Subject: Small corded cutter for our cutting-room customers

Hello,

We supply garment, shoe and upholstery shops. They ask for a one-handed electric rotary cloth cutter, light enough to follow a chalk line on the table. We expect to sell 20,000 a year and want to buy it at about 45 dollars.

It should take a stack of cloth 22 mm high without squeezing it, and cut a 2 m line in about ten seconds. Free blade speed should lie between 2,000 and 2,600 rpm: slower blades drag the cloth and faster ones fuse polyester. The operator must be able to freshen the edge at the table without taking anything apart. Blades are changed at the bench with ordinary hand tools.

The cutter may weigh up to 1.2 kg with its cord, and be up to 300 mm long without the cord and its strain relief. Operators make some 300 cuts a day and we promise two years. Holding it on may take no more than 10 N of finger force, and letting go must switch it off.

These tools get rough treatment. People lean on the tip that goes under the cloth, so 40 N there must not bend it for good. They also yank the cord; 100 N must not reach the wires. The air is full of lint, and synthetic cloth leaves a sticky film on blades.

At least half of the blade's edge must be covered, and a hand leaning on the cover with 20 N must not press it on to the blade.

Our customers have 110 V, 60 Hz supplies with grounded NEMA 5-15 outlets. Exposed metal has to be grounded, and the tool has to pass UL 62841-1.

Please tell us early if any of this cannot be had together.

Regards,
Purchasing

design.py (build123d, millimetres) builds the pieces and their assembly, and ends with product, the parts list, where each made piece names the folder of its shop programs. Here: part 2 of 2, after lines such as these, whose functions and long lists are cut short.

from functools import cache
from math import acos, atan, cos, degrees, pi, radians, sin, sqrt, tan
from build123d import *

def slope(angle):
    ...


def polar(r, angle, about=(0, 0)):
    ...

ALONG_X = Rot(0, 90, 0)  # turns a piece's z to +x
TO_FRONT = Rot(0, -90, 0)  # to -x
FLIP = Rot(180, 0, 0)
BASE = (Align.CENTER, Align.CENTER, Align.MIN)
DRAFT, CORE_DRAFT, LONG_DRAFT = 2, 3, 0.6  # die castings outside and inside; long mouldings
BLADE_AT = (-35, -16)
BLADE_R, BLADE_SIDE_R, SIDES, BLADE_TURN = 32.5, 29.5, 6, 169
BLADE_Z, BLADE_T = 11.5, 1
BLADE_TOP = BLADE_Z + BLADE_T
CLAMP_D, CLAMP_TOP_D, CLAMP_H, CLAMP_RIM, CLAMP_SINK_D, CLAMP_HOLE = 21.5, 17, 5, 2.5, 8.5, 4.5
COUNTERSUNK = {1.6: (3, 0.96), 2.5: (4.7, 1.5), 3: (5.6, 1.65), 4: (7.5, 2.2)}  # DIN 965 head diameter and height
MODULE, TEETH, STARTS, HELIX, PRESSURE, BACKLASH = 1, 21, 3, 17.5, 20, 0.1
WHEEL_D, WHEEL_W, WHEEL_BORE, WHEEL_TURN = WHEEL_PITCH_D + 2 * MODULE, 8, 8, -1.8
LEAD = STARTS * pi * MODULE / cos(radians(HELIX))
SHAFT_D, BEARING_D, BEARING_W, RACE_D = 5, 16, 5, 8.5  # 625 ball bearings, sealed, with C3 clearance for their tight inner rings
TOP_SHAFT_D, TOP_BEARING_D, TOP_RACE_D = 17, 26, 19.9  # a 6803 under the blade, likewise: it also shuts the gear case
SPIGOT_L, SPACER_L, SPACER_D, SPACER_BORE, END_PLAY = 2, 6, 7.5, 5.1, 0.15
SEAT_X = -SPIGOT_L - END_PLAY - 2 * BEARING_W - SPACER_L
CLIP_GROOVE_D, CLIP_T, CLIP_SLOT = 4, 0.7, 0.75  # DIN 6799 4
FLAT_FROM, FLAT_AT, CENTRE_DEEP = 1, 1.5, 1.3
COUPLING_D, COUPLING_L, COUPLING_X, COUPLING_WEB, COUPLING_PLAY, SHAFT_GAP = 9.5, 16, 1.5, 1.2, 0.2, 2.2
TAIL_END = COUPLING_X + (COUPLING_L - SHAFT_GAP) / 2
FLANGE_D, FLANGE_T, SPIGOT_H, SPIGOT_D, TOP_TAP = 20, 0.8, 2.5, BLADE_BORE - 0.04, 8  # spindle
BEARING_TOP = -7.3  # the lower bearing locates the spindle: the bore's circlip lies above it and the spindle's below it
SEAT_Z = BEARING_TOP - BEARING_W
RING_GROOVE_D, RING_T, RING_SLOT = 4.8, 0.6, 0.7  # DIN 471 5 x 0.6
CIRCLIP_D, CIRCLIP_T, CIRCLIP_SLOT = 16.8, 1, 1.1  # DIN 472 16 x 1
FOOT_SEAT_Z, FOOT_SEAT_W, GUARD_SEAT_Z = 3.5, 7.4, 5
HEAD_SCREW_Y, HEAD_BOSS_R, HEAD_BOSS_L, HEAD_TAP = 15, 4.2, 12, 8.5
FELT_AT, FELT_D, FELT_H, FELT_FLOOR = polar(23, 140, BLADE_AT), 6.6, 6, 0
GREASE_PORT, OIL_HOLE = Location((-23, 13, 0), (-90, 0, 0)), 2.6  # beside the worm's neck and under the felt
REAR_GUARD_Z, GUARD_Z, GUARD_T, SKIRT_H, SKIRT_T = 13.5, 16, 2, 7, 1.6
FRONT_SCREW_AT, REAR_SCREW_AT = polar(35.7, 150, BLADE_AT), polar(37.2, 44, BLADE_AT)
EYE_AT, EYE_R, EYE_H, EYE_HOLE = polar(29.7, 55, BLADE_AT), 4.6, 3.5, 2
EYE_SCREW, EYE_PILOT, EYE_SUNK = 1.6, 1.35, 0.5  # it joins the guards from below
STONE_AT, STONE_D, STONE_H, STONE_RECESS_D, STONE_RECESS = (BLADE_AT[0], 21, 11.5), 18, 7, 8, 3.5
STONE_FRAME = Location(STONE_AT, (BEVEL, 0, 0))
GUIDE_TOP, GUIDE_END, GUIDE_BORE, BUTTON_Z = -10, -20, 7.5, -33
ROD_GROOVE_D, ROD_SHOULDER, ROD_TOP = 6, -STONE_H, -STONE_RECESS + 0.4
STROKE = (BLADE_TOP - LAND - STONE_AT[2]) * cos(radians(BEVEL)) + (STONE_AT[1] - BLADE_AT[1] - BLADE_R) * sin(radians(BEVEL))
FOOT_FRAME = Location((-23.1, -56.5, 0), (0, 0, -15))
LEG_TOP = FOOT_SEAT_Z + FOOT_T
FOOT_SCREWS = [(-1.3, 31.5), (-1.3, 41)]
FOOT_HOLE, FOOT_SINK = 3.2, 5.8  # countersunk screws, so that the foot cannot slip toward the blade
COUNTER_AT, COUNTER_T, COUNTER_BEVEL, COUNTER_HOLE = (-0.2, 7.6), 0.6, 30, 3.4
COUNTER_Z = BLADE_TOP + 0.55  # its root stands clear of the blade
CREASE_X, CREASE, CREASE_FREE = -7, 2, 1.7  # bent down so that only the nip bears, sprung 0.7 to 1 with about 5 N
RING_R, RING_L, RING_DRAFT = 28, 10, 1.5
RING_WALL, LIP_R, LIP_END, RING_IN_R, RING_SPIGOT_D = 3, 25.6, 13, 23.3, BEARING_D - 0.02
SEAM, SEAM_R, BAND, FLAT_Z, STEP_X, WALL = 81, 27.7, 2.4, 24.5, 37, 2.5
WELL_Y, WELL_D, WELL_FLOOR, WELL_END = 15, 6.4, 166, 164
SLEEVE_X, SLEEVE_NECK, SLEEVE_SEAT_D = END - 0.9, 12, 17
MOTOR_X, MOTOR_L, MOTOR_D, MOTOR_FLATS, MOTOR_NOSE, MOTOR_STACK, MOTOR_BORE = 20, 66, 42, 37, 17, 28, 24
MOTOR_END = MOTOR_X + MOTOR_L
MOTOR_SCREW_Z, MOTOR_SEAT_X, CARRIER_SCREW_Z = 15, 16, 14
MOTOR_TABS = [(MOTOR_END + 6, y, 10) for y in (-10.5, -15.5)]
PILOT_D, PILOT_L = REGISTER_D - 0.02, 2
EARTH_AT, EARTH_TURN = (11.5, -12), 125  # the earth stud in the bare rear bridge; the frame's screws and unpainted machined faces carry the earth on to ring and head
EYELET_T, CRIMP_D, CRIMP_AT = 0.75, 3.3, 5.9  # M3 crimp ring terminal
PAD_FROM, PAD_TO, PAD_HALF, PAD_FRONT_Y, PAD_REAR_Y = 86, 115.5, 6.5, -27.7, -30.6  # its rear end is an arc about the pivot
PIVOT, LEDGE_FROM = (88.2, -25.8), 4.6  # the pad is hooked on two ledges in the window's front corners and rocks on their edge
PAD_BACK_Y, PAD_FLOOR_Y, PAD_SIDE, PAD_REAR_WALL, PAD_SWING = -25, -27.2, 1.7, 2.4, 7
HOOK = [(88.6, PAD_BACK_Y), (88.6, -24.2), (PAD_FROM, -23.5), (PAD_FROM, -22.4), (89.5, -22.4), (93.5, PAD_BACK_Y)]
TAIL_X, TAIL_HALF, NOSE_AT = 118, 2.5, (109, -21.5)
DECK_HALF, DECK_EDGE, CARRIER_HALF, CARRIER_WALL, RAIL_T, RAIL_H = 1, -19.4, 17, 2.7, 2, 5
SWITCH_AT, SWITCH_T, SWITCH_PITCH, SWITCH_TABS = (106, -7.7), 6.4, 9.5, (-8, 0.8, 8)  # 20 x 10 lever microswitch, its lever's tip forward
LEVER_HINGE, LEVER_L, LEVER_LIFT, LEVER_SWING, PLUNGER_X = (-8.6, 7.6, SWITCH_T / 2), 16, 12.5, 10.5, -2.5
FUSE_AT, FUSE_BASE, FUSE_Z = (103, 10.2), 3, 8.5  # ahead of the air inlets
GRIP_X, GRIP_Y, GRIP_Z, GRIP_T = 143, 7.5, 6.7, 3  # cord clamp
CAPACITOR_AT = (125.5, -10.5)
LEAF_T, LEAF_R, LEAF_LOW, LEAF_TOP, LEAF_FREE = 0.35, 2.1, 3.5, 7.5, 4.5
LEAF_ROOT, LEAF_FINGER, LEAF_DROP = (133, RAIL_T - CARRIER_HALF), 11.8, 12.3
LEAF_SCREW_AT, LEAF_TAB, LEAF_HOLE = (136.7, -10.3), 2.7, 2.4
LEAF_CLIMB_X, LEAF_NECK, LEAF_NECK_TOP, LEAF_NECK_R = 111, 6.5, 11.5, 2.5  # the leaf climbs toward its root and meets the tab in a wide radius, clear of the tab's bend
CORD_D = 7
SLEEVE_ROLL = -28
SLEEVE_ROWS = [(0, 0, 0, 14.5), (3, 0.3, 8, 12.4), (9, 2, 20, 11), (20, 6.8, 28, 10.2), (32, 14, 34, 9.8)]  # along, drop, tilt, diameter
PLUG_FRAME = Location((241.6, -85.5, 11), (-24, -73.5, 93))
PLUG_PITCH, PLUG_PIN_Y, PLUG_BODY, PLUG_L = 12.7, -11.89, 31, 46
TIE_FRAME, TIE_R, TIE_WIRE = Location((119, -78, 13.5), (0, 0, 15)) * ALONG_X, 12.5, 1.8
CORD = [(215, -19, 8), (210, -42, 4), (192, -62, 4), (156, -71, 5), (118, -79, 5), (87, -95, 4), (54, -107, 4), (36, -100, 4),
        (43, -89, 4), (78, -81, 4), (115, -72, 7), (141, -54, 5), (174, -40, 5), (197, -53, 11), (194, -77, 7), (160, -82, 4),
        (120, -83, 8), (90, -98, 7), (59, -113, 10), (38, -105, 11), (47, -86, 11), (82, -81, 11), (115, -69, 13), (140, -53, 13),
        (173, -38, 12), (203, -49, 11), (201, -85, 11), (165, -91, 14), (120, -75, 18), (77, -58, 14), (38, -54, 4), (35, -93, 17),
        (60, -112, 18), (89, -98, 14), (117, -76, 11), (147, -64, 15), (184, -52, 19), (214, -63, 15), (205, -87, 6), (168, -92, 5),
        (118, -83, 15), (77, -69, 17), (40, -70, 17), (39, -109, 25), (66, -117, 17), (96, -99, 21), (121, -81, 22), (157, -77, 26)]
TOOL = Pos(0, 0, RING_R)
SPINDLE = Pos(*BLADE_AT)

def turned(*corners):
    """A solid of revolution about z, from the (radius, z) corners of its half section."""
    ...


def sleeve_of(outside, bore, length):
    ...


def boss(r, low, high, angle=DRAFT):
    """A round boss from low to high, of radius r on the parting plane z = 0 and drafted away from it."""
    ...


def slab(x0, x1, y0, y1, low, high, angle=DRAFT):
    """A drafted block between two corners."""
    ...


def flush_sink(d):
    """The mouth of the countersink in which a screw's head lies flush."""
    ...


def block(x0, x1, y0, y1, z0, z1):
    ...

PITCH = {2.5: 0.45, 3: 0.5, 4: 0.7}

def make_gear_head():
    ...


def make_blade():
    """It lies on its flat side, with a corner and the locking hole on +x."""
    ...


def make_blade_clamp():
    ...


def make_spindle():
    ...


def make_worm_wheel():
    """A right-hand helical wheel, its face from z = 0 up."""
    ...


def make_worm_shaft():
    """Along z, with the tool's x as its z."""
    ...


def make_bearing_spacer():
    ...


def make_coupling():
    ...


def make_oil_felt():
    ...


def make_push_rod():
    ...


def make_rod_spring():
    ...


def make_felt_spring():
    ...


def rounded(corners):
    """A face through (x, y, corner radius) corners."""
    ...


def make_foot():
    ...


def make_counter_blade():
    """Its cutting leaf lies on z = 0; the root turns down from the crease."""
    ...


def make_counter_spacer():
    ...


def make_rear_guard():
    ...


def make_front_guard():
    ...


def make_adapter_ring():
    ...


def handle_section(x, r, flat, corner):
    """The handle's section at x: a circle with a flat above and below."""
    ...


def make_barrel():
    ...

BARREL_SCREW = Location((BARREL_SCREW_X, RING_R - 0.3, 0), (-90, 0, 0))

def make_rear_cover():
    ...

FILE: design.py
def pad_hollow():
    # the pad's hollow back
    front, rear = PAD_FROM - 2, PAD_TO - PAD_REAR_WALL
    with BuildPart() as hollow:
        with BuildSketch():
            Polygon((front, PAD_BACK_Y), (front, PIVOT[1]), (HOOK[0][0], PIVOT[1]), (99, PAD_FLOOR_Y), (rear, PAD_FLOOR_Y), (rear, PAD_BACK_Y), align=None)
        extrude(amount=PAD_HALF - PAD_SIDE, both=True)
        fillet(hollow.edges().filter_by(Axis.Y), 1)
    return hollow.part


def make_switch_pad():
    tail_back = -sqrt((SEAM_R - WALL - (TAIL_X - SEAM) * slope(LONG_DRAFT)) ** 2 - TAIL_HALF**2)  # it rests on the cover's wall
    with BuildPart() as pad:
        for x, y in ((PAD_FROM, PAD_FRONT_Y), (PAD_TO, PAD_REAR_Y)):
            with BuildSketch(Plane.YZ.offset(x)) as section:
                with BuildLine():
                    ThreePointArc((y + 0.8, -PAD_HALF), (y, 0), (y + 0.8, PAD_HALF))
                    Polyline((y + 0.8, PAD_HALF), (PAD_BACK_Y, PAD_HALF), (PAD_BACK_Y, -PAD_HALF), (y + 0.8, -PAD_HALF))
                make_face()
                fillet(section.vertices().group_by(Axis.X)[0], 0.8)
        loft(ruled=True)
        add(slab(PAD_FROM, PAD_TO, PAD_REAR_Y - 2, PAD_BACK_Y, -PAD_HALF - 1, PAD_HALF + 1, 1), mode=Mode.INTERSECT)
        add(Pos(*PIVOT) * boss(PAD_TO - PIVOT[0], -PAD_HALF - 1, PAD_HALF + 1, 1), mode=Mode.INTERSECT)
        # its hollow back, the two hooks that reach round the cover's ledges, the nose for the spring and the tail that stops it
        add([pad_hollow(), block(SEAM, HOOK[0][0], PIVOT[1], PAD_BACK_Y, -PAD_HALF, PAD_HALF)], mode=Mode.SUBTRACT)
        with BuildSketch(Plane.XY.offset(PAD_HALF - PAD_SIDE), Plane.XY.offset(-PAD_HALF)):
            Polygon(*HOOK, (HOOK[-1][0], PIVOT[1]), (HOOK[0][0], PIVOT[1]), align=None)
        extrude(amount=PAD_SIDE, dir=(0, 0, 1))
        nose, tall = Location((NOSE_AT[0], PAD_FLOOR_Y, PAD_HALF - PAD_SIDE), (-90, 0, 0)), NOSE_AT[1] - PAD_FLOOR_Y
        add(nose * turned((0, 0), (1.5, 0), (1.4, tall - 0.4), (1, tall), (0, tall)))
        deck = Pos(*PIVOT) * Rot(0, 0, -PAD_SWING) * block(0, 40, DECK_EDGE - PIVOT[1], 20, -10, 10)  # as the pressed pad meets it: the tail lands flat
        add(block(PAD_TO - PAD_REAR_WALL, PAD_TO - 0.3, PAD_BACK_Y - 0.5, DECK_EDGE, -TAIL_HALF, TAIL_HALF) - deck)
        add(block(PAD_TO - PAD_REAR_WALL, TAIL_X, tail_back, DECK_EDGE, -TAIL_HALF, TAIL_HALF) - deck)
    return pad.part


def leaf_line():
    """The outer face of the pad's spring as it sits: heel, root, crest and tip."""
    return [(LEAF_SCREW_AT[0] + LEAF_TAB, LEAF_ROOT[1]), LEAF_ROOT, NOSE_AT, polar(LEAF_FINGER, 180 - LEAF_DROP, NOSE_AT)]


def leaf_outline():
    """The pad's spring seen from the pad, as (x, z, corner radius); it runs on past the tip and the tab's bend."""
    tab_from, tab_to = LEAF_SCREW_AT[0] - LEAF_TAB, LEAF_SCREW_AT[0] + LEAF_TAB
    return [(MOTOR_END, LEAF_LOW, 0), (LEAF_CLIMB_X, LEAF_LOW, 0), (tab_from, LEAF_NECK, LEAF_NECK_R), (tab_from, 0, 0), (tab_to, 0, 0),
            (tab_to, LEAF_NECK_TOP, 0), (tab_from, LEAF_NECK_TOP, 0), (LEAF_CLIMB_X, LEAF_TOP, 0), (MOTOR_END, LEAF_TOP, 0)]


def make_pad_spring():
    # a leaf on edge, with a tab that is screwed to the deck
    tab_from, bend_y, bend_z = LEAF_SCREW_AT[0] - LEAF_TAB, LEAF_ROOT[1] + LEAF_R + LEAF_T, DECK_HALF + LEAF_R + LEAF_T
    with BuildPart() as leaf:
        with BuildSketch(Plane.XY.offset(bend_z)):
            with BuildLine():
                FilletPolyline(*leaf_line(), radius=LEAF_R + LEAF_T)
                offset(amount=LEAF_T, side=Side.RIGHT)
            make_face()
        extrude(amount=LEAF_NECK_TOP - bend_z, dir=(0, 0, 1))
        with BuildSketch(Plane.XZ):
            add(rounded(leaf_outline()))
        extrude(amount=RING_R, both=True, mode=Mode.INTERSECT)
        with BuildSketch(Plane.YZ.offset(tab_from)):
            with Locations((bend_y, bend_z)):
                Circle(LEAF_R + LEAF_T)
                Circle(LEAF_R, mode=Mode.SUBTRACT)
                Rectangle(LEAF_TOP, LEAF_TOP, align=Align.MAX, mode=Mode.INTERSECT)
        extrude(amount=2 * LEAF_TAB)
        add(block(tab_from, tab_from + 2 * LEAF_TAB, bend_y, LEAF_SCREW_AT[1] + LEAF_TAB, DECK_HALF, DECK_HALF + LEAF_T))
        with Locations(LEAF_SCREW_AT):
            Hole(LEAF_HOLE / 2)
    return leaf.part


def make_switch_carrier():
    # the deck behind the motor that carries switch, fuse, the pad's spring, cord clamp and cover
    wall_to, ramp = MOTOR_END + CARRIER_WALL, [(TAIL_X + 2, DECK_EDGE), (TAIL_X + 7, -CARRIER_HALF)]
    with BuildPart() as carrier:
        with BuildSketch():
            Polygon((MOTOR_END, DECK_EDGE), *ramp, (WELL_END - 2, -CARRIER_HALF), (WELL_END - 2, 4 - CARRIER_HALF), (GRIP_X + 7, -6),
                    (GRIP_X + 7, 6), (WELL_END - 2, CARRIER_HALF - 4), (WELL_END - 2, CARRIER_HALF), (MOTOR_END, CARRIER_HALF), align=None)
        extrude(amount=DECK_HALF, both=True)
        # the wall that is screwed to the motor, its gussets, and the rails along the deck
        add(slab(MOTOR_END - 1, wall_to, -7, 7, -MOTOR_FLATS / 2, MOTOR_FLATS / 2, LONG_DRAFT))
        add(slab(MOTOR_END - 1, wall_to, DECK_EDGE, CARRIER_HALF, -RAIL_H, 0, LONG_DRAFT))
        add(slab(MOTOR_END - 1, wall_to, DECK_EDGE, -6, 0, RAIL_H, LONG_DRAFT))
        with BuildSketch(Plane.XZ.offset(-4.5)):
            Polygon((wall_to - 1, -10), (wall_to + 25, 0), (wall_to - 1, 10), align=None)
        add(extrude(amount=2, both=True, mode=Mode.PRIVATE) & slab(MOTOR_END, wall_to + 30, 3.6, 5.4, -11, 11, LONG_DRAFT))
        add(slab(MOTOR_END + 1, WELL_END - 12, CARRIER_HALF - RAIL_T, CARRIER_HALF, -4, 4, 1))
        add(slab(MOTOR_END + 1, WELL_END - 12, -CARRIER_HALF, RAIL_T - CARRIER_HALF, -RAIL_H, 0, 1))
        add(slab(LEAF_SCREW_AT[0], WELL_END - 12, -CARRIER_HALF, RAIL_T - CARRIER_HALF, 0, RAIL_H, 1))  # it keeps the pad's spring from turning
        # bosses for the switch, the fuse holder, the spring, the cord clamp and the cover, and two ribs that bite the cord
        with Locations(*switch_holes(), FUSE_AT, LEAF_SCREW_AT):
            add(boss(2.5, -6.5, 0, 1))
            Hole(1.8 / 2)
        with Locations((GRIP_X, -GRIP_Y), (GRIP_X, GRIP_Y)):
            add(boss(3.2, -4, GRIP_Z, 1))
            Hole(2.4 / 2)
        for x in (GRIP_X - 2, GRIP_X + 2):
            add(block(x - 0.6, x + 0.6, 2 - GRIP_Y, GRIP_Y - 2, 0, DECK_HALF + 0.6))
        for y in (-WELL_Y, WELL_Y):
            add(Pos(0, y) * ALONG_X * turned((0, WELL_END - 15), (3.2, WELL_END - 14), (3.2, WELL_END), (0, WELL_END)))
        add(carrier_pins(), mode=Mode.SUBTRACT)
        split(bisect_by=Plane.YZ.offset(MOTOR_END), keep=Keep.TOP)
    return carrier.part

def switch_holes():
    return [(SWITCH_AT[0] + side * SWITCH_PITCH / 2, SWITCH_AT[1]) for side in (-1, 1)]


def carrier_pins():
    """The carrier's holes along x: two for the screws into the motor, then two pilots for the cover's screws."""
    return [Solid.make_cylinder(1.7, CARRIER_WALL, Plane((MOTOR_END, 0, z), z_dir=(1, 0, 0))) for z in (-CARRIER_SCREW_Z, CARRIER_SCREW_Z)] + [
        Solid.make_cone(1.25, 1.12, 12.5, Plane((WELL_END, y, 0), z_dir=(-1, 0, 0))) for y in (-WELL_Y, WELL_Y)]


def make_cord_clamp():
    # a bar that two screws draw down on the cord
    with BuildPart() as clamp:
        with BuildSketch():
            SlotCenterToCenter(2 * GRIP_Y, 7, rotation=90)
        extrude(amount=GRIP_T, taper=1)
        add(block(-0.6, 0.6, -3.8, 3.8, -0.6, 0))  # a rib between the carrier's two
        with Locations((0, -GRIP_Y), (0, GRIP_Y)):
            Hole(3.2 / 2)
    return clamp.part


# ---------------------------------------------------------------- bought parts

PAN = {2.2: (4.2, 1.8), 2.5: (5, 2.1), 2.9: (5.5, 2.4), 3: (5.6, 2.4), 4: (8, 3.1)}  # head diameter and height
TOOTHED = {3: 0.4, 4: 0.5}  # DIN 6798 A thickness


def cross_recess(d):
    with BuildPart() as recess:
        with BuildSketch():
            Rectangle(1.1 * d, 0.25 * d)
            Rectangle(0.25 * d, 1.1 * d)
        extrude(amount=-0.5 * d)
        add(turned((0, 0), (0.57 * d, 0), (0.2 * d, -0.5 * d), (0, -0.5 * d)), mode=Mode.INTERSECT)
    return recess.part


def make_pan_screw(d, length, pointed=False):
    head_d, head_h = PAN[d]
    tip_r, tip_l = (0.1 * d, 0.8 * d) if pointed else (0.38 * d, 0.12 * d)
    with BuildPart() as screw:
        add(turned((0, -length), (tip_r, -length), (d / 2, tip_l - length), (d / 2, 0), (head_d / 2, 0), (head_d / 2, head_h), (0, head_h)))
        fillet(screw.edges().group_by(Axis.Z)[-1], 0.55 * head_h)
        add(Pos(0, 0, head_h) * cross_recess(d), mode=Mode.SUBTRACT)
    return screw.part


def make_countersunk_screw(d, length):
    head_d, head_h = COUNTERSUNK[d]
    with BuildPart() as screw:
        add(turned((0, -length), (0.38 * d, -length), (d / 2, 0.12 * d - length), (d / 2, -head_h), (head_d / 2, (head_d - d) / 2 - head_h), (head_d / 2, 0), (0, 0)))
        add(cross_recess(d), mode=Mode.SUBTRACT)
    return screw.part


def make_inner_ring(bore, race):
    return sleeve_of(race, bore, BEARING_W)


def make_outer_ring(race, outside):
    shield, ring, out = race / 2 + 0.1, (race + outside) / 4 + 0.2, outside / 2
    return turned((shield, 0.3), (ring, 0.3), (ring, 0), (out, 0), (out, BEARING_W), (ring, BEARING_W), (ring, BEARING_W - 0.3), (shield, BEARING_W - 0.3))


def make_e_clip(groove, outside):
    with BuildPart() as clip:
        with BuildSketch():
            Circle(outside / 2)
            Circle(groove / 2, mode=Mode.SUBTRACT)
            Polygon((0, 0), (outside, -0.8 * outside), (outside, 0.8 * outside), align=None, mode=Mode.SUBTRACT)
        extrude(amount=CLIP_T)
    return clip.part


def make_bore_circlip():
    with BuildPart() as clip:
        with BuildSketch():
            Circle(CIRCLIP_D / 2)
            with Locations((0, -0.4)):
                Circle(CIRCLIP_D / 2 - 1.6, mode=Mode.SUBTRACT)
            with Locations((-3.8, -5), (3.8, -5)):
                Circle(1.7)
                Circle(0.85, mode=Mode.SUBTRACT)
            Rectangle(4.2, CIRCLIP_D, align=(Align.CENTER, Align.MAX), mode=Mode.SUBTRACT)
        extrude(amount=CIRCLIP_T)
    return clip.part


def make_shaft_circlip():
    with BuildPart() as clip:
        with BuildSketch():
            with Locations((0, 0.2)):
                Circle(RING_GROOVE_D / 2 + 0.9)
            with Locations((-1.25, -3.7), (1.25, -3.7)):
                RectangleRounded(1.7, 2.2, 0.6)
                Circle(0.5, mode=Mode.SUBTRACT)
            Circle(RING_GROOVE_D / 2, mode=Mode.SUBTRACT)
            Rectangle(0.8, CIRCLIP_D, align=(Align.CENTER, Align.MAX), mode=Mode.SUBTRACT)
        extrude(amount=RING_T)
    return clip.part


def make_toothed_washer(d):
    with BuildPart() as washer:
        with BuildSketch():
            Circle(d)
            Circle(0.535 * d, mode=Mode.SUBTRACT)
            with PolarLocations(d, 9):
                Rectangle(0.4 * d, 0.15 * d, mode=Mode.SUBTRACT)
        extrude(amount=TOOTHED[d])
    return washer.part


def make_stone():
    bore, recess, out = 2.5, STONE_RECESS_D / 2, STONE_D / 2
    return turned((bore, -STONE_H), (out - 0.4, -STONE_H), (out, 0.4 - STONE_H), (out, -0.4), (out - 0.4, 0), (recess, 0), (recess, -STONE_RECESS), (bore, -STONE_RECESS))


def make_motor_frame():
    """Stator and bridges, along x from the mounting face."""
    half = MOTOR_FLATS / 2
    with BuildPart() as frame:
        for x, length in ((MOTOR_NOSE, MOTOR_STACK), (MOTOR_L - 6, 6)):
            extrude(handle_section(x, MOTOR_D / 2, half, 1), length, dir=(1, 0, 0))
        add(block(0, MOTOR_L, -7, 7, -half, half))
        add([block(7.5, MOTOR_NOSE, -7, 7, -16, 16), block(MOTOR_NOSE + MOTOR_STACK, MOTOR_L - 6, -7, 7, -12, 12)], mode=Mode.SUBTRACT)
        add([block(MOTOR_L - 14, MOTOR_L - 6, y, y + 12, -4.5, 4.5) for y in (-20, 8)])  # brush holders
        with BuildSketch(Plane.YZ.offset(MOTOR_NOSE)):
            Circle(MOTOR_BORE / 2)
        extrude(amount=MOTOR_STACK, mode=Mode.SUBTRACT)
        add(TO_FRONT * sleeve_of(PILOT_D, SHAFT_D + 0.1, PILOT_L))
        with BuildSketch(Plane.YZ):
            Circle(SHAFT_D / 2 + 0.05)
        extrude(amount=MOTOR_L, mode=Mode.SUBTRACT)
        with BuildSketch(Plane.YZ.offset(MOTOR_L - 6)):
            with Locations((-12, -10), (12, 11)):
                Circle(3.5)  # air
            with Locations((0, -CARRIER_SCREW_Z), (0, CARRIER_SCREW_Z), EARTH_AT):
                Circle(3 / 2)
        extrude(amount=6, mode=Mode.SUBTRACT)
        with BuildSketch(Plane.YZ):
            with Locations((0, -MOTOR_SCREW_Z), (0, MOTOR_SCREW_Z)):
                Circle(4 / 2)
        extrude(amount=7.5, mode=Mode.SUBTRACT)
    return frame.part


def make_motor_coils():
    with BuildPart() as coils:
        with BuildSketch(Plane.YZ.offset(MOTOR_NOSE - 5), Plane.YZ.offset(MOTOR_NOSE + MOTOR_STACK)):
            Circle(MOTOR_FLATS / 2)
            Circle(MOTOR_BORE / 2 + 1, mode=Mode.SUBTRACT)
            Rectangle(15, MOTOR_D, mode=Mode.SUBTRACT)
        extrude(amount=5)
    return coils.part


def make_motor_terminals():
    with BuildPart() as terminals:
        add(block(MOTOR_L, MOTOR_L + 2, -17.5, -8, 7, 12))
        add([block(MOTOR_L + 2, x - MOTOR_X + 1, y - 1.4, y + 1.4, z - 0.25, z + 0.25) for x, y, z in MOTOR_TABS])
    return terminals.part


def make_motor_rotor():
    """Along z from the mounting face, with the fan ahead of the armature."""
    tip, shaft, end = TAIL_END + SHAFT_GAP - MOTOR_X, SHAFT_D / 2, MOTOR_NOSE + MOTOR_STACK
    with BuildPart() as rotor:
        add(turned((0, tip), (shaft, tip), (shaft, 8), (15, 8), (15, 9), (4, 9), (4, 12.5), (10, 12.5), (10, MOTOR_NOSE), (11.6, MOTOR_NOSE), (11.6, end), (10, end),
                   (10, end + 5), (7.5, end + 6), (7.5, MOTOR_L - 6.5), (shaft, MOTOR_L - 6.5), (shaft, MOTOR_L - 1), (0, MOTOR_L - 1)))
        with Locations((0, 0, 9)):
            with PolarLocations(9, 9):
                Box(11, 1, 2.5, align=BASE)
        add(block(FLAT_AT, SHAFT_D, -SHAFT_D, SHAFT_D, tip, -PILOT_L - 0.2), mode=Mode.SUBTRACT)
    return rotor.part


def make_switch_case():
    length, height, above, middle = 19.8, 10.2, 7.3, SWITCH_T / 2
    with BuildPart() as case:
        add(block(-length / 2, length / 2, above - height, above, 0, SWITCH_T))
        chamfer(case.edges().filter_by(Axis.Z), 0.4)
        with GridLocations(SWITCH_PITCH, 0, 2, 1):
            Hole(2.35 / 2)
        with Locations((PLUNGER_X, above - 1.4, middle)):
            Box(2.9, 2.8, 2.1, mode=Mode.SUBTRACT)  # the plunger's guide
        with Locations(LEVER_HINGE):
            Cylinder(0.65, 3.8, mode=Mode.SUBTRACT)
        with BuildSketch(Plane.XY.offset(SWITCH_T - 1.2)):
            with Locations((0, above - height / 2)):
                Rectangle(length, height)
                Rectangle(length - 0.4, height - 0.4, mode=Mode.SUBTRACT)
        extrude(amount=0.15, mode=Mode.SUBTRACT)  # joint of case and cover
    return case.part


def make_switch_lever():
    foot, top = 6.3, LEVER_HINGE[1] + (PLUNGER_X - LEVER_HINGE[0]) * slope(LEVER_LIFT) - 0.1
    with BuildPart() as lever:
        with Locations(Location(LEVER_HINGE, (0, 0, LEVER_LIFT))):
            Cylinder(0.6, 3.6)
            Box(LEVER_L, 0.3, 3.6, align=(Align.MIN, Align.CENTER, Align.CENTER))
        with Locations(Location((PLUNGER_X, top, SWITCH_T / 2), (90, 0, 0))):
            Cylinder(1, top - foot, align=BASE)  # the plunger, which follows the lever
    return lever.part


def make_switch_terminals():
    with BuildPart() as tabs:
        add([block(x - 0.25, x + 0.25, -9.3, -2.9, 1.6, 4.8) for x in SWITCH_TABS])
        with Locations(Location((0, -7.1, SWITCH_T / 2), (0, 90, 0))):
            Hole(1.6 / 2)
    return tabs.part


def make_fuse_holder():
    with BuildPart() as holder:
        Box(22, 8.5, FUSE_BASE, align=BASE)
        with Locations((-7.5, 0, FUSE_BASE), (7.5, 0, FUSE_BASE)):
            Box(4, 6.4, FUSE_Z + 1.4 - FUSE_BASE, align=BASE)  # clips
        with Locations((-10.75, 0, FUSE_BASE), (10.75, 0, FUSE_BASE)):
            Box(0.5, 2.8, 4, align=BASE)  # tags
        add(Pos(0, 0, FUSE_Z) * make_fuse(), mode=Mode.SUBTRACT)
        Hole(2.4 / 2)
    return holder.part


def make_fuse():
    with BuildPart() as fuse:
        Cylinder(5.2 / 2, 20, rotation=(0, 90, 0))
    return fuse.part


def make_capacitor():
    with BuildPart() as capacitor:
        Box(13, 6, 11, align=BASE)
        with Locations((-5, 0, 11), (5, 0, 11)):
            Cylinder(0.3, 2, align=BASE)
    return capacitor.part


def make_ring_terminal():
    """Its barrel is bent up beside the screw."""
    with BuildPart() as terminal:
        with BuildSketch():
            Circle(2.85)
            Rectangle(CRIMP_AT - CRIMP_D / 2 + EYELET_T, 0.7 * CRIMP_D, align=(Align.MIN, Align.CENTER))
            Circle(1.6, mode=Mode.SUBTRACT)
        extrude(amount=EYELET_T)
        add(Pos(CRIMP_AT, 0) * sleeve_of(CRIMP_D, CRIMP_D - 2 * EYELET_T, 6.5))
    return terminal.part


def make_terminal_sleeve():
    with BuildPart() as sleeve:
        add(Pos(CRIMP_AT, 0, 2.5) * sleeve_of(4.3, CRIMP_D + 0.06, 10))
        fillet(sleeve.edges().group_by(Axis.Z)[-1].sort_by(SortBy.RADIUS)[-1], 0.2)
    return sleeve.part


def sleeve_station(along, drop, tilt):
    return Plane((SLEEVE_X + along, 0, -drop), x_dir=(0, 1, 0), z_dir=(cos(radians(tilt)), 0, -sin(radians(tilt))))


def make_cord_sleeve():
    inside = SLEEVE_X - WALL
    with BuildPart() as sleeve:
        for bore, mode in ((0, Mode.ADD), (CORD_D, Mode.SUBTRACT)):
            for *station, d in SLEEVE_ROWS:
                with BuildSketch(sleeve_station(*station)):
                    Circle((bore or d) / 2)
            loft(mode=mode)
        add(sleeve_station(*SLEEVE_ROWS[-1][:3]).location * Pos(0, 0, -0.8) * sleeve_of(10.8, CORD_D + 1, 1.5))
        add(ALONG_X * turned((CORD_D / 2, inside - 3), (SLEEVE_NECK / 2, inside - 3), (7.5, inside - 1), (7.5, inside), (SLEEVE_NECK / 2, inside), (SLEEVE_NECK / 2, SLEEVE_X), (CORD_D / 2, SLEEVE_X)))
    return sleeve.part


def make_plug_body():
    """The face lies on z = 0, the cord leaves at +z, the earth pin lies at -y."""
    with BuildPart() as body:
        for z, wide, high in ((0, 26, 12), (13, 25, 12.5), (PLUG_BODY, 21, 12)):
            with BuildSketch(Plane.XY.offset(z)):
                RectangleRounded(wide, high, 1.2)
        loft(ruled=True)
        for z, reach in ((0, 18), (22, 17.5), (27, 9)):
            with BuildSketch(Plane.XY.offset(z)):
                with Locations((0, 3)):
                    RectangleRounded(13, reach + 3, 5.9, align=(Align.CENTER, Align.MAX))
        loft(ruled=True)
        Cylinder(4.6, PLUG_L, align=BASE)
        for k in range(4):
            with BuildSketch(Plane.XY.offset(PLUG_BODY + 1.5 + 3.75 * k)):
                RectangleRounded(16 - k, 12 - k / 3, 4)
            extrude(amount=2.25)
    return body.part


def make_plug_contacts():
    """NEMA 5-15P."""
    with BuildPart() as contacts:
        with BuildSketch(Plane.YZ.offset(-PLUG_PITCH / 2), Plane.YZ.offset(PLUG_PITCH / 2)) as blade:
            Rectangle(6.35, 17.5, align=(Align.CENTER, Align.MAX))
            fillet(blade.vertices().group_by(Axis.Y)[0], 2)
            with Locations((0, -11.7)):
                Circle(1.6, mode=Mode.SUBTRACT)
        extrude(amount=1.52 / 2, both=True)
        with Locations((0, PLUG_PIN_Y, -21)):
            Cylinder(4.75 / 2, 21, align=BASE)
        fillet(contacts.edges().group_by(Axis.Z)[0], 1.9)
    return contacts.part


def cable(d, colour, *points):
    """A cable through points of the product, heading from each one's neighbour before to its neighbour after."""
    points = [Vector(p) for p in points]
    ways = [(b - a).normalized() for a, b in zip([points[0], *points], [*points[1:], points[-1]])]
    return {"d": d, "finish": colour, "through": [["frame", list(p), list(w)] for p, w in zip(points, ways)]}


def on_tool(*point):
    return list((TOOL * Pos(*point)).position)


def wire(colour, *points):
    return cable(1.8, colour + " plastic", *[on_tool(*p) for p in points])


if __name__ == "__main__":
    spindle, stone, foot, motor = TOOL * SPINDLE, TOOL * STONE_FRAME, TOOL * FOOT_FRAME, TOOL * Pos(MOTOR_X, 0, 0)
    switch, earth = TOOL * Location((*SWITCH_AT, DECK_HALF), (0, 0, 180)), TOOL * Pos(MOTOR_END + TOOTHED[3], *EARTH_AT) * ALONG_X * Rot(0, 0, EARTH_TURN)
    fuse, proud = TOOL * Pos(*FUSE_AT, DECK_HALF), (flush_sink(3) - FOOT_SINK) / 2
    bearings = [TOOL * Pos(x, 0, 0) * ALONG_X for x in (SEAT_X, SEAT_X + BEARING_W + SPACER_L)] + [spindle * Pos(0, 0, SEAT_Z)]
    top_bearing = spindle * Pos(0, 0, BLADE_Z - FLANGE_T - BEARING_W)
    inner_ring, outer_ring, washer, toothed = make_inner_ring(SHAFT_D, RACE_D), make_outer_ring(RACE_D, BEARING_D), sleeve_of(7, 3.2, 0.5), make_toothed_washer(4)
    m3x6, m3x8, m4x10, tapping = make_pan_screw(3, 6), make_pan_screw(3, 8), make_pan_screw(4, 10), make_pan_screw(2.9, 13, True)
    sunk_m3x8, small_tapping = make_countersunk_screw(3, 8), make_pan_screw(2.2, 9.5, True)
    head_screws = [TOOL * Pos(RING_WALL, y, 0) * ALONG_X for y in (-HEAD_SCREW_Y, HEAD_SCREW_Y)]
    motor_screws = [TOOL * Pos(MOTOR_SEAT_X, 0, z) * TO_FRONT for z in (-MOTOR_SCREW_Z, MOTOR_SCREW_Z)]
    carrier_seat = MOTOR_END + CARRIER_WALL - (CARRIER_SCREW_Z - 2.8) * slope(LONG_DRAFT)
    assembly = Compound(children=[
        TOOL * make_gear_head(),  # Gear head-1
        TOOL * ALONG_X * make_adapter_ring(),  # Adapter ring-1
        TOOL * make_barrel(),  # Barrel-1
        TOOL * make_rear_cover(),  # Rear cover-1
        TOOL * make_switch_pad(),  # Switch pad-1
        TOOL * make_switch_carrier(),  # Switch carrier-1
        TOOL * Pos(GRIP_X, 0, GRIP_Z) * make_cord_clamp(),  # Cord clamp-1
        TOOL * make_pad_spring(),  # Pad spring-1
        TOOL * Pos(COUPLING_X + COUPLING_L / 2, 0, 0) * ALONG_X * make_coupling(),  # Coupling-1
        TOOL * ALONG_X * make_worm_shaft(),  # Worm shaft-1
        TOOL * Pos(SEAT_X + BEARING_W, 0, 0) * ALONG_X * make_bearing_spacer(),  # Bearing spacer-1
        spindle * make_spindle(),  # Spindle-1
        spindle * Location((0, 0, -WHEEL_W / 2), (0, 0, WHEEL_TURN)) * make_worm_wheel(),  # Worm wheel-1
        spindle * Location((0, 0, BLADE_TOP), (0, 0, BLADE_TURN)) * FLIP * make_blade(),  # Blade-1
        spindle * Pos(0, 0, BLADE_TOP) * make_blade_clamp(),  # Blade clamp-1
        foot * make_foot(),  # Foot-1
        foot * Pos(*COUNTER_AT, LEG_TOP) * make_counter_spacer(),  # Counter spacer-1
        foot * Location((CREASE_X, 0, COUNTER_Z), (0, -CREASE, 0)) * Pos(-CREASE_X, 0) * make_counter_blade(),  # Counter blade-1
        TOOL * make_rear_guard(),  # Rear guard-1
        TOOL * make_front_guard(),  # Front guard-1
        stone * make_push_rod(),  # Push rod-1
        stone * Pos(0, 0, BUTTON_Z) * make_rod_spring(),  # Rod spring-1
        TOOL * Pos(*FELT_AT, FELT_FLOOR) * make_felt_spring(),  # Felt spring-1
        TOOL * Pos(*FELT_AT, BLADE_Z - FELT_H) * make_oil_felt(),  # Oil felt-1
        stone * make_stone(),  # Stone-1
        *[place * inner_ring for place in bearings],  # Bearing inner ring
        *[place * outer_ring for place in bearings],  # Bearing outer ring
        top_bearing * make_inner_ring(TOP_SHAFT_D, TOP_RACE_D),  # Top bearing inner ring-1
        top_bearing * make_outer_ring(TOP_RACE_D, TOP_BEARING_D),  # Top bearing outer ring-1
        spindle * Pos(0, 0, BEARING_TOP) * make_bore_circlip(),  # Bore circlip-1
        spindle * Pos(0, 0, SEAT_Z - RING_T) * make_shaft_circlip(),  # Spindle circlip-1
        TOOL * Pos(-SPIGOT_L, 0, 0) * ALONG_X * make_e_clip(CLIP_GROOVE_D, 9),  # Shaft clip-1
        stone * Location((0, 0, GUIDE_TOP), (0, 0, 180)) * make_e_clip(ROD_GROOVE_D, 12),  # Rod clip-1
        motor * make_motor_frame(),  # Motor frame-1
        motor * make_motor_coils(),  # Motor coils-1
        motor * make_motor_terminals(),  # Motor terminals-1
        motor * ALONG_X * make_motor_rotor(),  # Motor rotor-1
        switch * make_switch_case(),  # Switch case-1
        switch * make_switch_lever(),  # Switch lever-1
        switch * make_switch_terminals(),  # Switch terminals-1
        fuse * make_fuse_holder(),  # Fuse holder-1
        fuse * Pos(0, 0, FUSE_Z) * make_fuse(),  # Fuse-1
        fuse * Pos(0, 0, FUSE_BASE) * small_tapping,  # Holder screw-1
        TOOL * Pos(*LEAF_SCREW_AT, DECK_HALF + LEAF_T) * small_tapping,  # Holder screw-2
        TOOL * Pos(*CAPACITOR_AT, DECK_HALF) * make_capacitor(),  # Capacitor-1
        earth * make_ring_terminal(),  # Earth terminal-1
        earth * make_terminal_sleeve(),  # Terminal sleeve-1
        TOOL * Rot(SLEEVE_ROLL, 0, 0) * make_cord_sleeve(),  # Cord sleeve-1
        PLUG_FRAME * make_plug_body(),  # Plug body-1
        PLUG_FRAME * make_plug_contacts(),  # Plug contacts-1
        stone * Pos(0, 0, ROD_TOP) * washer,  # Washer-1
        foot * Pos(*COUNTER_AT, COUNTER_Z + COUNTER_T) * washer,  # Washer-2
        *[place * toothed for place in head_screws + motor_screws],  # Toothed washer

        earth * Pos(0, 0, -TOOTHED[3]) * make_toothed_washer(3),  # Earth washer-1
        stone * Pos(0, 0, ROD_TOP + 0.5) * m3x6,  # Stone screw-1
        spindle * Pos(0, 0, BLADE_TOP + CLAMP_H + (flush_sink(4) - CLAMP_SINK_D) / 2) * make_countersunk_screw(4, 10),  # Blade screw-1
        foot * Pos(*COUNTER_AT, COUNTER_Z + COUNTER_T + 0.5) * make_pan_screw(3, 5),  # Counter screw-1
        foot * Pos(*COUNTER_AT, FOOT_SEAT_Z - proud) * FLIP * make_countersunk_screw(3, 5),  # Spacer screw-1
        *[foot * Pos(*at, LEG_TOP + proud) * sunk_m3x8 for at in FOOT_SCREWS],  # Foot screw
        TOOL * Pos(*REAR_SCREW_AT, GUARD_Z) * make_pan_screw(2.5, 8),  # Rear guard screw-1
        TOOL * Pos(*FRONT_SCREW_AT, GUARD_Z + GUARD_T) * make_countersunk_screw(2.5, 12),  # Front guard screw-1
        TOOL * Pos(*EYE_AT, REAR_GUARD_Z + EYE_SUNK) * FLIP * make_countersunk_screw(EYE_SCREW, 5),  # Eye screw-1
        *[place * Pos(0, 0, TOOTHED[4]) * m4x10 for place in head_screws],  # Head screw
        *[place * Pos(0, 0, TOOTHED[4]) * m4x10 for place in motor_screws],  # Motor screw
        TOOL * GREASE_PORT * make_countersunk_screw(3, 6),  # Grease plug-1
        TOOL * BARREL_SCREW * sunk_m3x8,  # Barrel screw-1
        *[TOOL * Pos(carrier_seat, 0, z) * ALONG_X * m3x8 for z in (-CARRIER_SCREW_Z, CARRIER_SCREW_Z)],  # Carrier screw
        earth * Pos(0, 0, EYELET_T) * m3x6,  # Earth screw-1
        *[TOOL * Pos(*at, DECK_HALF + SWITCH_T) * make_pan_screw(2.2, 13, True) for at in switch_holes()],  # Switch screw
        *[TOOL * Pos(GRIP_X, y, GRIP_Z + GRIP_T) * tapping for y in (-GRIP_Y, GRIP_Y)],  # Clamp screw
        *[TOOL * Pos(WELL_FLOOR, y, 0) * ALONG_X * tapping for y in (-WELL_Y, WELL_Y)],  # Cover screw
    ])

    def made(name, material, finish, **more):
        return {name: {"folder": name.lower().replace(" ", "_"), "material": material, "finish": finish, **more}}

    def countersunk(d, length, name=None, pitch=None):
        return {"bought": name or f"DIN 965 M{d}x{length} countersunk screw, cross recess,{LOCKED}", "material": "steel", "finish": "zinc steel",
                "threads": [{"male": True, "d": d, "pitch": pitch or PITCH[d], "from": [0, 0, -COUNTERSUNK[d][1]], "to": [0, 0, -length]}]}

    def female(d, start, end):
        return {"male": False, "d": d, "pitch": PITCH[d], "from": start, "to": end}

    def put(*copies, way=(0, 0, 1), travel=30, **more):
        return {"put": list(copies), "from": list(way), "travel": travel, **more}

    def bearing(k):
        return f"Bearing inner ring-{k}", f"Bearing outer ring-{k}"

    MOTOR = "universal motor 110 V 150 W, 16000 rpm clockwise at the shaft end, 42 x 28 stator, shaft 5, pilot 13, with fan and thermal cut-out"
    SWITCH = "subminiature microswitch with lever, 20 x 10, 10 A, solder"
    TERMINAL = "crimp ring terminal M3, red, 0.5-1.5 mm2, bent 90 deg"
    LOCKED = " with nylon locking patch"
    PLUG = "cord set 18 AWG x 3, 1.8 m, with moulded NEMA 5-15P mains plug, 125 V 10 A"
    REAR, FRONT, DOWN = (1, 0, 0), (-1, 0, 0), (0, 0, -1)
    rod_way = stone.z_axis.direction
    corner_at_stone = (90 - BLADE_TURN) % (360 / SIDES) * TEETH / STARTS
    cord_end = (GRIP_X - 7, 0, 4.2)
    common, normally_open, _ = [tuple((TOOL.inverse() * switch * Pos(x, -8, 4.8)).position) for x in SWITCH_TABS]
    fuse_out, fuse_in = [(FUSE_AT[0] + x, FUSE_AT[1], DECK_HALF + FUSE_BASE + 4) for x in (-10.75, 10.75)]
    leads = [(CAPACITOR_AT[0] + x, CAPACITOR_AT[1], DECK_HALF + 13) for x in (-5, 5)]
    tie = [(7, TIE_R + 6, 275), *[(0, TIE_R, 245 - 45 * k) for k in range(9)], (-6, TIE_R + 5, 262)]
    in_sleeve = [(TOOL * Rot(SLEEVE_ROLL, 0, 0) * sleeve_station(*row[:3]).location).position for row in SLEEVE_ROWS]

    product = {
        "name": "Rotary cloth cutter",
        "yearly": 20000,
        "stands": False,
        "pieces": {
            **made("Gear head", "aluminium A380", "#bfae84 paint"),
            **made("Adapter ring", "aluminium A380", "#bfae84 paint"),
            **made("Barrel", "PA6-GF30 V0", "#e62a0c plastic"),
            **made("Rear cover", "ABS V0", "white plastic"),
            **made("Switch pad", "ABS V0", "white plastic"),
            **made("Switch carrier", "PA6-GF30 V0", "black plastic"),
            **made("Cord clamp", "PA6-GF30 V0", "black plastic"),
            **made("Coupling", "PA6-GF30", "black plastic"),
            **made("Front guard", "acetal (POM)", "white plastic"),
            **made("Rear guard", "acetal (POM)", "white plastic"),
            **made("Worm shaft", "case-hardening steel 16MnCr5", "steel"),
            **made("Worm wheel", "phosphor bronze", "bronze"),
            **made("Spindle", "steel C45", "steel"),
            **made("Bearing spacer", "free-cutting steel 11SMnPb30", "steel"),
            **made("Blade", "tool steel O1", "steel"),
            **made("Blade clamp", "brass C360", "brass"),
            **made("Foot", "steel C45", "chrome"),
            **made("Counter blade", "tool steel O1", "steel", flexible=True),
            **made("Counter spacer", "brass C360", "brass"),
            **made("Push rod", "cold-heading steel C10C", "nickel"),
            **made("Rod spring", "spring steel", "steel"),
            **made("Pad spring", "spring steel", "steel", flexible=True),
            **made("Felt spring", "spring steel", "steel"),
            **made("Oil felt", "felt", "white felt"),
            "Stone": {"bought": "recessed grinding wheel 18 x 7 x 5, pink alumina, 120 grit, with bonded brass bush", "material": "ceramic", "finish": "#d8559f paint", "grams": 4},
            "Bearing inner ring": {"bought": "BEARING 625"},  # 625-2RS/C3
            "Bearing outer ring": {"bought": "BEARING 625"},
            "Top bearing inner ring": {"bought": "BEARING 6803"},  # 6803-2RS/C3
            "Top bearing outer ring": {"bought": "BEARING 6803"},
            "Bore circlip": {"bought": "bore circlip DIN 472 16 x 1, groove 16.8 x 1.1", "material": "spring steel", "finish": "blackened steel", "grams": 0.6, "flexible": True},
            "Spindle circlip": {"bought": "shaft circlip DIN 471 5 x 0.6, groove 4.8 x 0.7", "material": "spring steel", "finish": "blackened steel", "grams": 0.09, "flexible": True},
            "Shaft clip": {"bought": "DIN6799 4"},
            "Rod clip": {"bought": "DIN6799 6"},
            "Motor frame": {"bought": MOTOR, "material": "steel", "finish": "grey steel", "grams": 280, "threads": [
                *[female(4, [0, 0, z], [7.5, 0, z]) for z in (-MOTOR_SCREW_Z, MOTOR_SCREW_Z)],
                *[female(3, [MOTOR_L, *at], [MOTOR_L - 6, *at]) for at in ((0, -CARRIER_SCREW_Z), (0, CARRIER_SCREW_Z), EARTH_AT)]]},
            "Motor coils": {"bought": MOTOR, "material": "copper", "finish": "copper", "grams": 30},
            "Motor terminals": {"bought": MOTOR, "material": "phenolic", "finish": "brown plastic", "grams": 1},
            "Motor rotor": {"bought": MOTOR, "material": "steel", "finish": "steel", "grams": 150},
            "Switch case": {"bought": SWITCH, "material": "pbt", "finish": "black plastic", "grams": 1.3},
            "Switch lever": {"bought": SWITCH, "material": "stainless steel 301", "finish": "stainless steel", "grams": 0.15},
            "Switch terminals": {"bought": SWITCH, "material": "brass", "finish": "silver-plated", "grams": 0.28},
            "Fuse holder": {"bought": "fuse holder for 5 x 20, 6.3 A 250 V, base 22 x 8.5, one fixing hole, solder tags", "material": "pbt", "finish": "black plastic", "grams": 2},
            "Fuse": {"bought": "glass fuse 5 x 20, T 2.5 A 250 V", "material": "glass", "finish": "clear", "grams": 0.9},
            "Capacitor": {"bought": "suppression capacitor X2 100 nF 275 V, 13 x 6 x 11, with insulated leads", "material": "plastic", "finish": "yellow plastic", "grams": 1.2},
            "Earth terminal": {"bought": TERMINAL, "material": "copper, tinned", "finish": "tin", "grams": 0.42},
            "Terminal sleeve": {"bought": TERMINAL, "material": "pvc", "finish": "red plastic", "grams": 0.08},
            "Cord sleeve": {"bought": "cord bend protector for 7 mm cord, 12 mm hole", "material": "rubber", "finish": "black rubber", "grams": 4},
            "Plug body": {"bought": PLUG, "material": "pvc", "finish": "black plastic", "grams": 130},
            "Plug contacts": {"bought": PLUG, "material": "brass", "finish": "nickel", "grams": 7},
            "Washer": {"bought": "ISO7089 M3"},
            "Toothed washer": {"bought": "toothed lock washer DIN 6798 A M4", "material": "spring steel", "finish": "zinc steel", "grams": 0.13},
            "Earth washer": {"bought": "toothed lock washer DIN 6798 A M3", "material": "spring steel", "finish": "zinc steel", "grams": 0.06},
            "Stone screw": {"bought": "ISO7045 M3x6" + LOCKED},
            "Counter screw": {"bought": "ISO7045 M3x5" + LOCKED},
            "Carrier screw": {"bought": "ISO7045 M3x8" + LOCKED},
            "Earth screw": {"bought": "ISO7045 M3x6"},
            "Rear guard screw": {"bought": "ISO7045 M2.5x8" + LOCKED},
            "Head screw": {"bought": "ISO7045 M4x10"},
            "Motor screw": {"bought": "ISO7045 M4x10"},
            "Holder screw": {"bought": "TAPPING 2.2x9.5"},
            "Switch screw": {"bought": "TAPPING 2.2x13"},
            "Clamp screw": {"bought": "TAPPING 2.9x13"},
            "Cover screw": {"bought": "TAPPING 2.9x13"},
            "Blade screw": countersunk(4, 10, "DIN 965 M4x10 countersunk screw, cross recess"),  # it runs free once slack, and the cut tightens it
            "Foot screw": countersunk(3, 8),
            "Spacer screw": countersunk(3, 5),
            "Grease plug": countersunk(3, 6),
            "Barrel screw": countersunk(3, 8),
            "Eye screw": countersunk(EYE_SCREW, 5, "countersunk thread-forming screw for plastics 1.6 x 5, cross recess", -0.65),
            "Front guard screw": countersunk(2.5, 12),
        },
        "bodies": {
            "frame": ["Gear head-1"],
            "rotor": ["Motor rotor-1", "Coupling-1", "Worm shaft-1", "Bearing inner ring-1", "Bearing inner ring-2", "Bearing spacer-1", "Shaft clip-1"],
            "spindle": ["Spindle-1", "Worm wheel-1", "Blade-1", "Blade clamp-1", "Blade screw-1", "Bearing inner ring-3", "Top bearing inner ring-1", "Spindle circlip-1"],
            "pad": ["Switch pad-1"],
            "lever": ["Switch lever-1"],
            "rod": ["Push rod-1", "Rod clip-1", "Washer-1", "Stone screw-1"],
            "stone": ["Stone-1"],
        },
        "joins": [
            ["Worm wheel-1", "Spindle-1", "press"],  # on a knurl
            *[[f"Bearing inner ring-{k}", "Worm shaft-1", "press"] for k in (1, 2)],
            *[[ring, "Spindle-1", "press"] for ring in ("Bearing inner ring-3", "Top bearing inner ring-1")],
            ["Spindle circlip-1", "Spindle-1", "snap"],
            ["Shaft clip-1", "Worm shaft-1", "snap"],
            ["Rod clip-1", "Push rod-1", "snap"],
            ["Bore circlip-1", "Gear head-1", "snap"],
            ["Cord sleeve-1", "Rear cover-1", "snap"],
            ["Fuse-1", "Fuse holder-1", "snap"],
            ["Capacitor-1", "Switch carrier-1", "glue"],
        ],
        "joints": [
            {"name": "motor", "type": "hinge", "on": "frame", "moves": "rotor", "at": on_tool(MOTOR_X, 0, 0), "axis": [1, 0, 0]},
            {"name": "blade", "type": "hinge", "on": "frame", "moves": "spindle", "at": on_tool(*BLADE_AT, SEAT_Z), "axis": [0, 0, 1]},
            {"name": "pad", "type": "hinge", "on": "frame", "moves": "pad", "at": on_tool(*PIVOT, 0), "axis": [0, 0, 1], "range": [0, PAD_SWING]},
            {"name": "lever", "type": "hinge", "on": "frame", "moves": "lever", "at": list((switch * Pos(*LEVER_HINGE)).position), "axis": [0, 0, -1], "range": [0, LEVER_SWING]},
            # the stroke is that to a corner of the blade; at the middle of a side the stone goes 0.8 further
            {"name": "sharpen", "type": "slide", "on": "frame", "moves": "rod", "at": list(stone.position), "axis": list(rod_way), "range": [0, STROKE], "after": {"motor": corner_at_stone}},
            {"name": "stone", "type": "hinge", "on": "rod", "moves": "stone", "at": list(stone.position), "axis": list(rod_way)},
        ],
        "stops": [
            {"joint": "pad", "at": 0, "between": ["Switch pad-1", "Rear cover-1"]},
            {"joint": "pad", "at": PAD_SWING, "between": ["Switch pad-1", "Switch carrier-1"]},
            {"joint": "sharpen", "at": 0, "between": ["Rod clip-1", "Gear head-1"]},
            {"joint": "sharpen", "at": STROKE, "between": ["Stone-1", "Blade-1"]},
        ],
        "couples": [{"follows": "blade", "drive": "motor", "ratio": STARTS / TEETH, "between": ["Worm wheel-1", "Worm shaft-1"]}],
        "limbs": [{"name": "leaf", "of": "Pad spring-1", "box": [[MOTOR_END, -RING_R, LEAF_LOW - 1], [LEAF_ROOT[0], 0, LEAF_NECK_TOP + 1]], "at": [*LEAF_ROOT, LEAF_LOW], "axis": [0, 0, -1], "range": [0, 7]}],
        "followers": [{"joint": "leaf", "between": ["leaf", "Switch pad-1"], "toward": -1}, {"joint": "lever", "between": ["Switch lever-1", "leaf"], "toward": -1}],
        "bends": [
            ["Counter blade-1", "Blade-1"],
            ["Pad spring-1", "Switch lever-1"],  # its tip gives once the lever is home
        ],
        "springs": [
            {"copy": "Rod spring-1", "from": ["rod", list((stone * Pos(0, 0, BUTTON_Z)).position)], "to": ["frame", list((stone * Pos(0, 0, GUIDE_END)).position)]},
        ],
        "cables": [
            cable(CORD_D, "black plastic", on_tool(*cord_end), on_tool(GRIP_X + 6, 0, cord_end[2]), on_tool(WELL_FLOOR + 3, 0, 0), *in_sleeve, *CORD,
                  (PLUG_FRAME * Pos(0, 0, PLUG_L + 8)).position, (PLUG_FRAME * Pos(0, 0, PLUG_L)).position),
            cable(TIE_WIRE, "black twine", *[(TIE_FRAME * Pos(*polar(r, angle), z)).position for z, r, angle in tie]),
            wire("black", cord_end, (124, 4, 8), (118, 9, 10), fuse_in),  # live, to the fuse
            wire("black", fuse_out, (91.5, 8, 11.5), (97, 3, 14), (common[0] - 3, common[1] + 1, 11), common),  # from the fuse to the switch
            wire("black", normally_open, (normally_open[0] - 1, -2, 11), (MOTOR_TABS[0][0] + 5, -8, 12.5), MOTOR_TABS[0]),  # from the switch to the motor
            wire("white", cord_end, (120, -3, 11), (104, -13, 14), MOTOR_TABS[1]),  # neutral
            wire("green", cord_end, (129, 9, 7), (124, 17, 7), (119, 20.5, 0), *[(TOOL.inverse() * earth * Pos(CRIMP_AT, 0, z)).position for z in (22, 14, 6.5)]),  # earth
            *[wire("yellow", lead, (lead[0] - 5, tab[1] / 2 - 4 - 3 * k, 17), (100, tab[1] + 2, 17), tab) for k, (lead, tab) in enumerate(zip(leads, MOTOR_TABS))],  # the capacitor, across the motor
        ],
        "order": [
            put("Gear head-1"),
            put(*bearing(3)), put("Bore circlip-1"),
            {"group": "spindle", "steps": [put("Spindle-1"), put("Top bearing inner ring-1", "Top bearing outer ring-1", way=DOWN), put("Worm wheel-1", way=DOWN)]},
            put("@spindle"), put("Spindle circlip-1", way=DOWN),
            {"group": "worm", "steps": [put("Worm shaft-1"), put(*bearing(1), way=REAR), put("Bearing spacer-1", way=REAR), put(*bearing(2), way=REAR), put("Shaft clip-1")]},
            put("@worm", way=REAR, travel=45, lead=LEAD, at=on_tool(0, 0, 0)),
            put("Adapter ring-1", way=REAR), put("Toothed washer-1", "Toothed washer-2", way=REAR), put("Head screw-1", "Head screw-2", way=REAR),
            put("Grease plug-1", way=(0, 1, 0)), put("Coupling-1", way=REAR),
            put("Motor frame-1", "Motor coils-1", "Motor terminals-1", "Motor rotor-1", way=REAR),
            put("Toothed washer-3", "Toothed washer-4", way=FRONT), put("Motor screw-1", "Motor screw-2", way=FRONT),
            put("Barrel-1", way=REAR, travel=90), put("Barrel screw-1", way=(0, 1, 0)),
            {"group": "carrier", "steps": [put("Switch carrier-1"), put("Switch case-1", "Switch lever-1", "Switch terminals-1"), put("Switch screw-1", "Switch screw-2"),
                                           put("Fuse holder-1"), put("Pad spring-1"), put("Holder screw-1", "Holder screw-2"), put("Fuse-1"), put("Capacitor-1")]},
            put("@carrier", way=REAR), put("Carrier screw-1", "Carrier screw-2", way=REAR, travel=10),
            # sleeve and cover are threaded on the cord before it is wired and clamped, and slide home along it
            put("Earth washer-1", way=REAR), put("Earth terminal-1", "Terminal sleeve-1", way=REAR), put("Earth screw-1", way=REAR),
            put("Cord clamp-1"), put("Clamp screw-1", "Clamp screw-2"),
            {"group": "cover", "steps": [put("Rear cover-1"), put("Cord sleeve-1", way=REAR),
                                         {"put": ["Switch pad-1"], "turn": {"at": on_tool(*PIVOT, 0), "axis": [0, 0, 1], "angle": 13}, "path": [[3, 0, 0], [0, 12, 0], [-45, 0, 0]]}]},
            put("@cover", way=REAR, travel=90), put("Cover screw-1", "Cover screw-2", way=REAR),
            {"group": "rod", "steps": [put("Push rod-1"), put("Rod spring-1", way=rod_way)]},
            put("@rod", way=-rod_way), put("Rod clip-1", way=REAR, travel=10), put("Stone-1", way=rod_way), put("Washer-1", way=rod_way), put("Stone screw-1", way=rod_way),
            {"group": "foot", "steps": [put("Foot-1"), put("Counter spacer-1"), put("Spacer screw-1", way=DOWN)]},
            put("@foot"), put("Foot screw-1", "Foot screw-2"),
            put("Felt spring-1"), put("Oil felt-1"),
            put("Blade-1"), put("Blade clamp-1"), put("Blade screw-1"),
            {"put": ["Counter blade-1"], "path": [list(foot.y_axis.direction), [0, 0, 30]]}, put("Washer-2"), put("Counter screw-1"),
            {"group": "guards", "steps": [put("Rear guard-1"), put("Front guard-1"), put("Eye screw-1", way=DOWN)]},
            put("@guards"), put("Rear guard screw-1", "Front guard screw-1"),
            put("Plug body-1", "Plug contacts-1"),  # it comes moulded on the cord
        ],
        "show": [
            {"move": {"pad": PAD_SWING}, "seconds": 0.5},
            {"move": {"motor": 5040 + corner_at_stone}, "seconds": 3, "steady": True},
            {"move": {"sharpen": STROKE}, "seconds": 0.5},
            {"move": {"motor": 7560 + corner_at_stone, "stone": -1300}, "seconds": 1.5, "steady": True},
            {"move": {"sharpen": 0, "pad": 0}, "seconds": 0.5},
        ],
        "spec": {"volts": 110, "watts": 150, "grams": 1000, "mates": [["Plug contacts-1", "NEMA 5-15P"]],
                 "work": [{"drive": "motor", "by": "motor", "out": "blade", "travel": 360 * STARTS / TEETH, "newtons": 400, "rated": 70},
                          {"drive": "pad", "by": "finger", "out": "lever", "travel": LEVER_SWING, "newtons": 8},
                          {"drive": "sharpen", "by": "finger", "out": "sharpen", "travel": STROKE, "newtons": 2}],
                 "loads": [{"joint": "blade", "newton_metres": 0.4}, {"joint": "pad", "newtons": 50}, {"joint": "sharpen", "newtons": 50}]},
    }
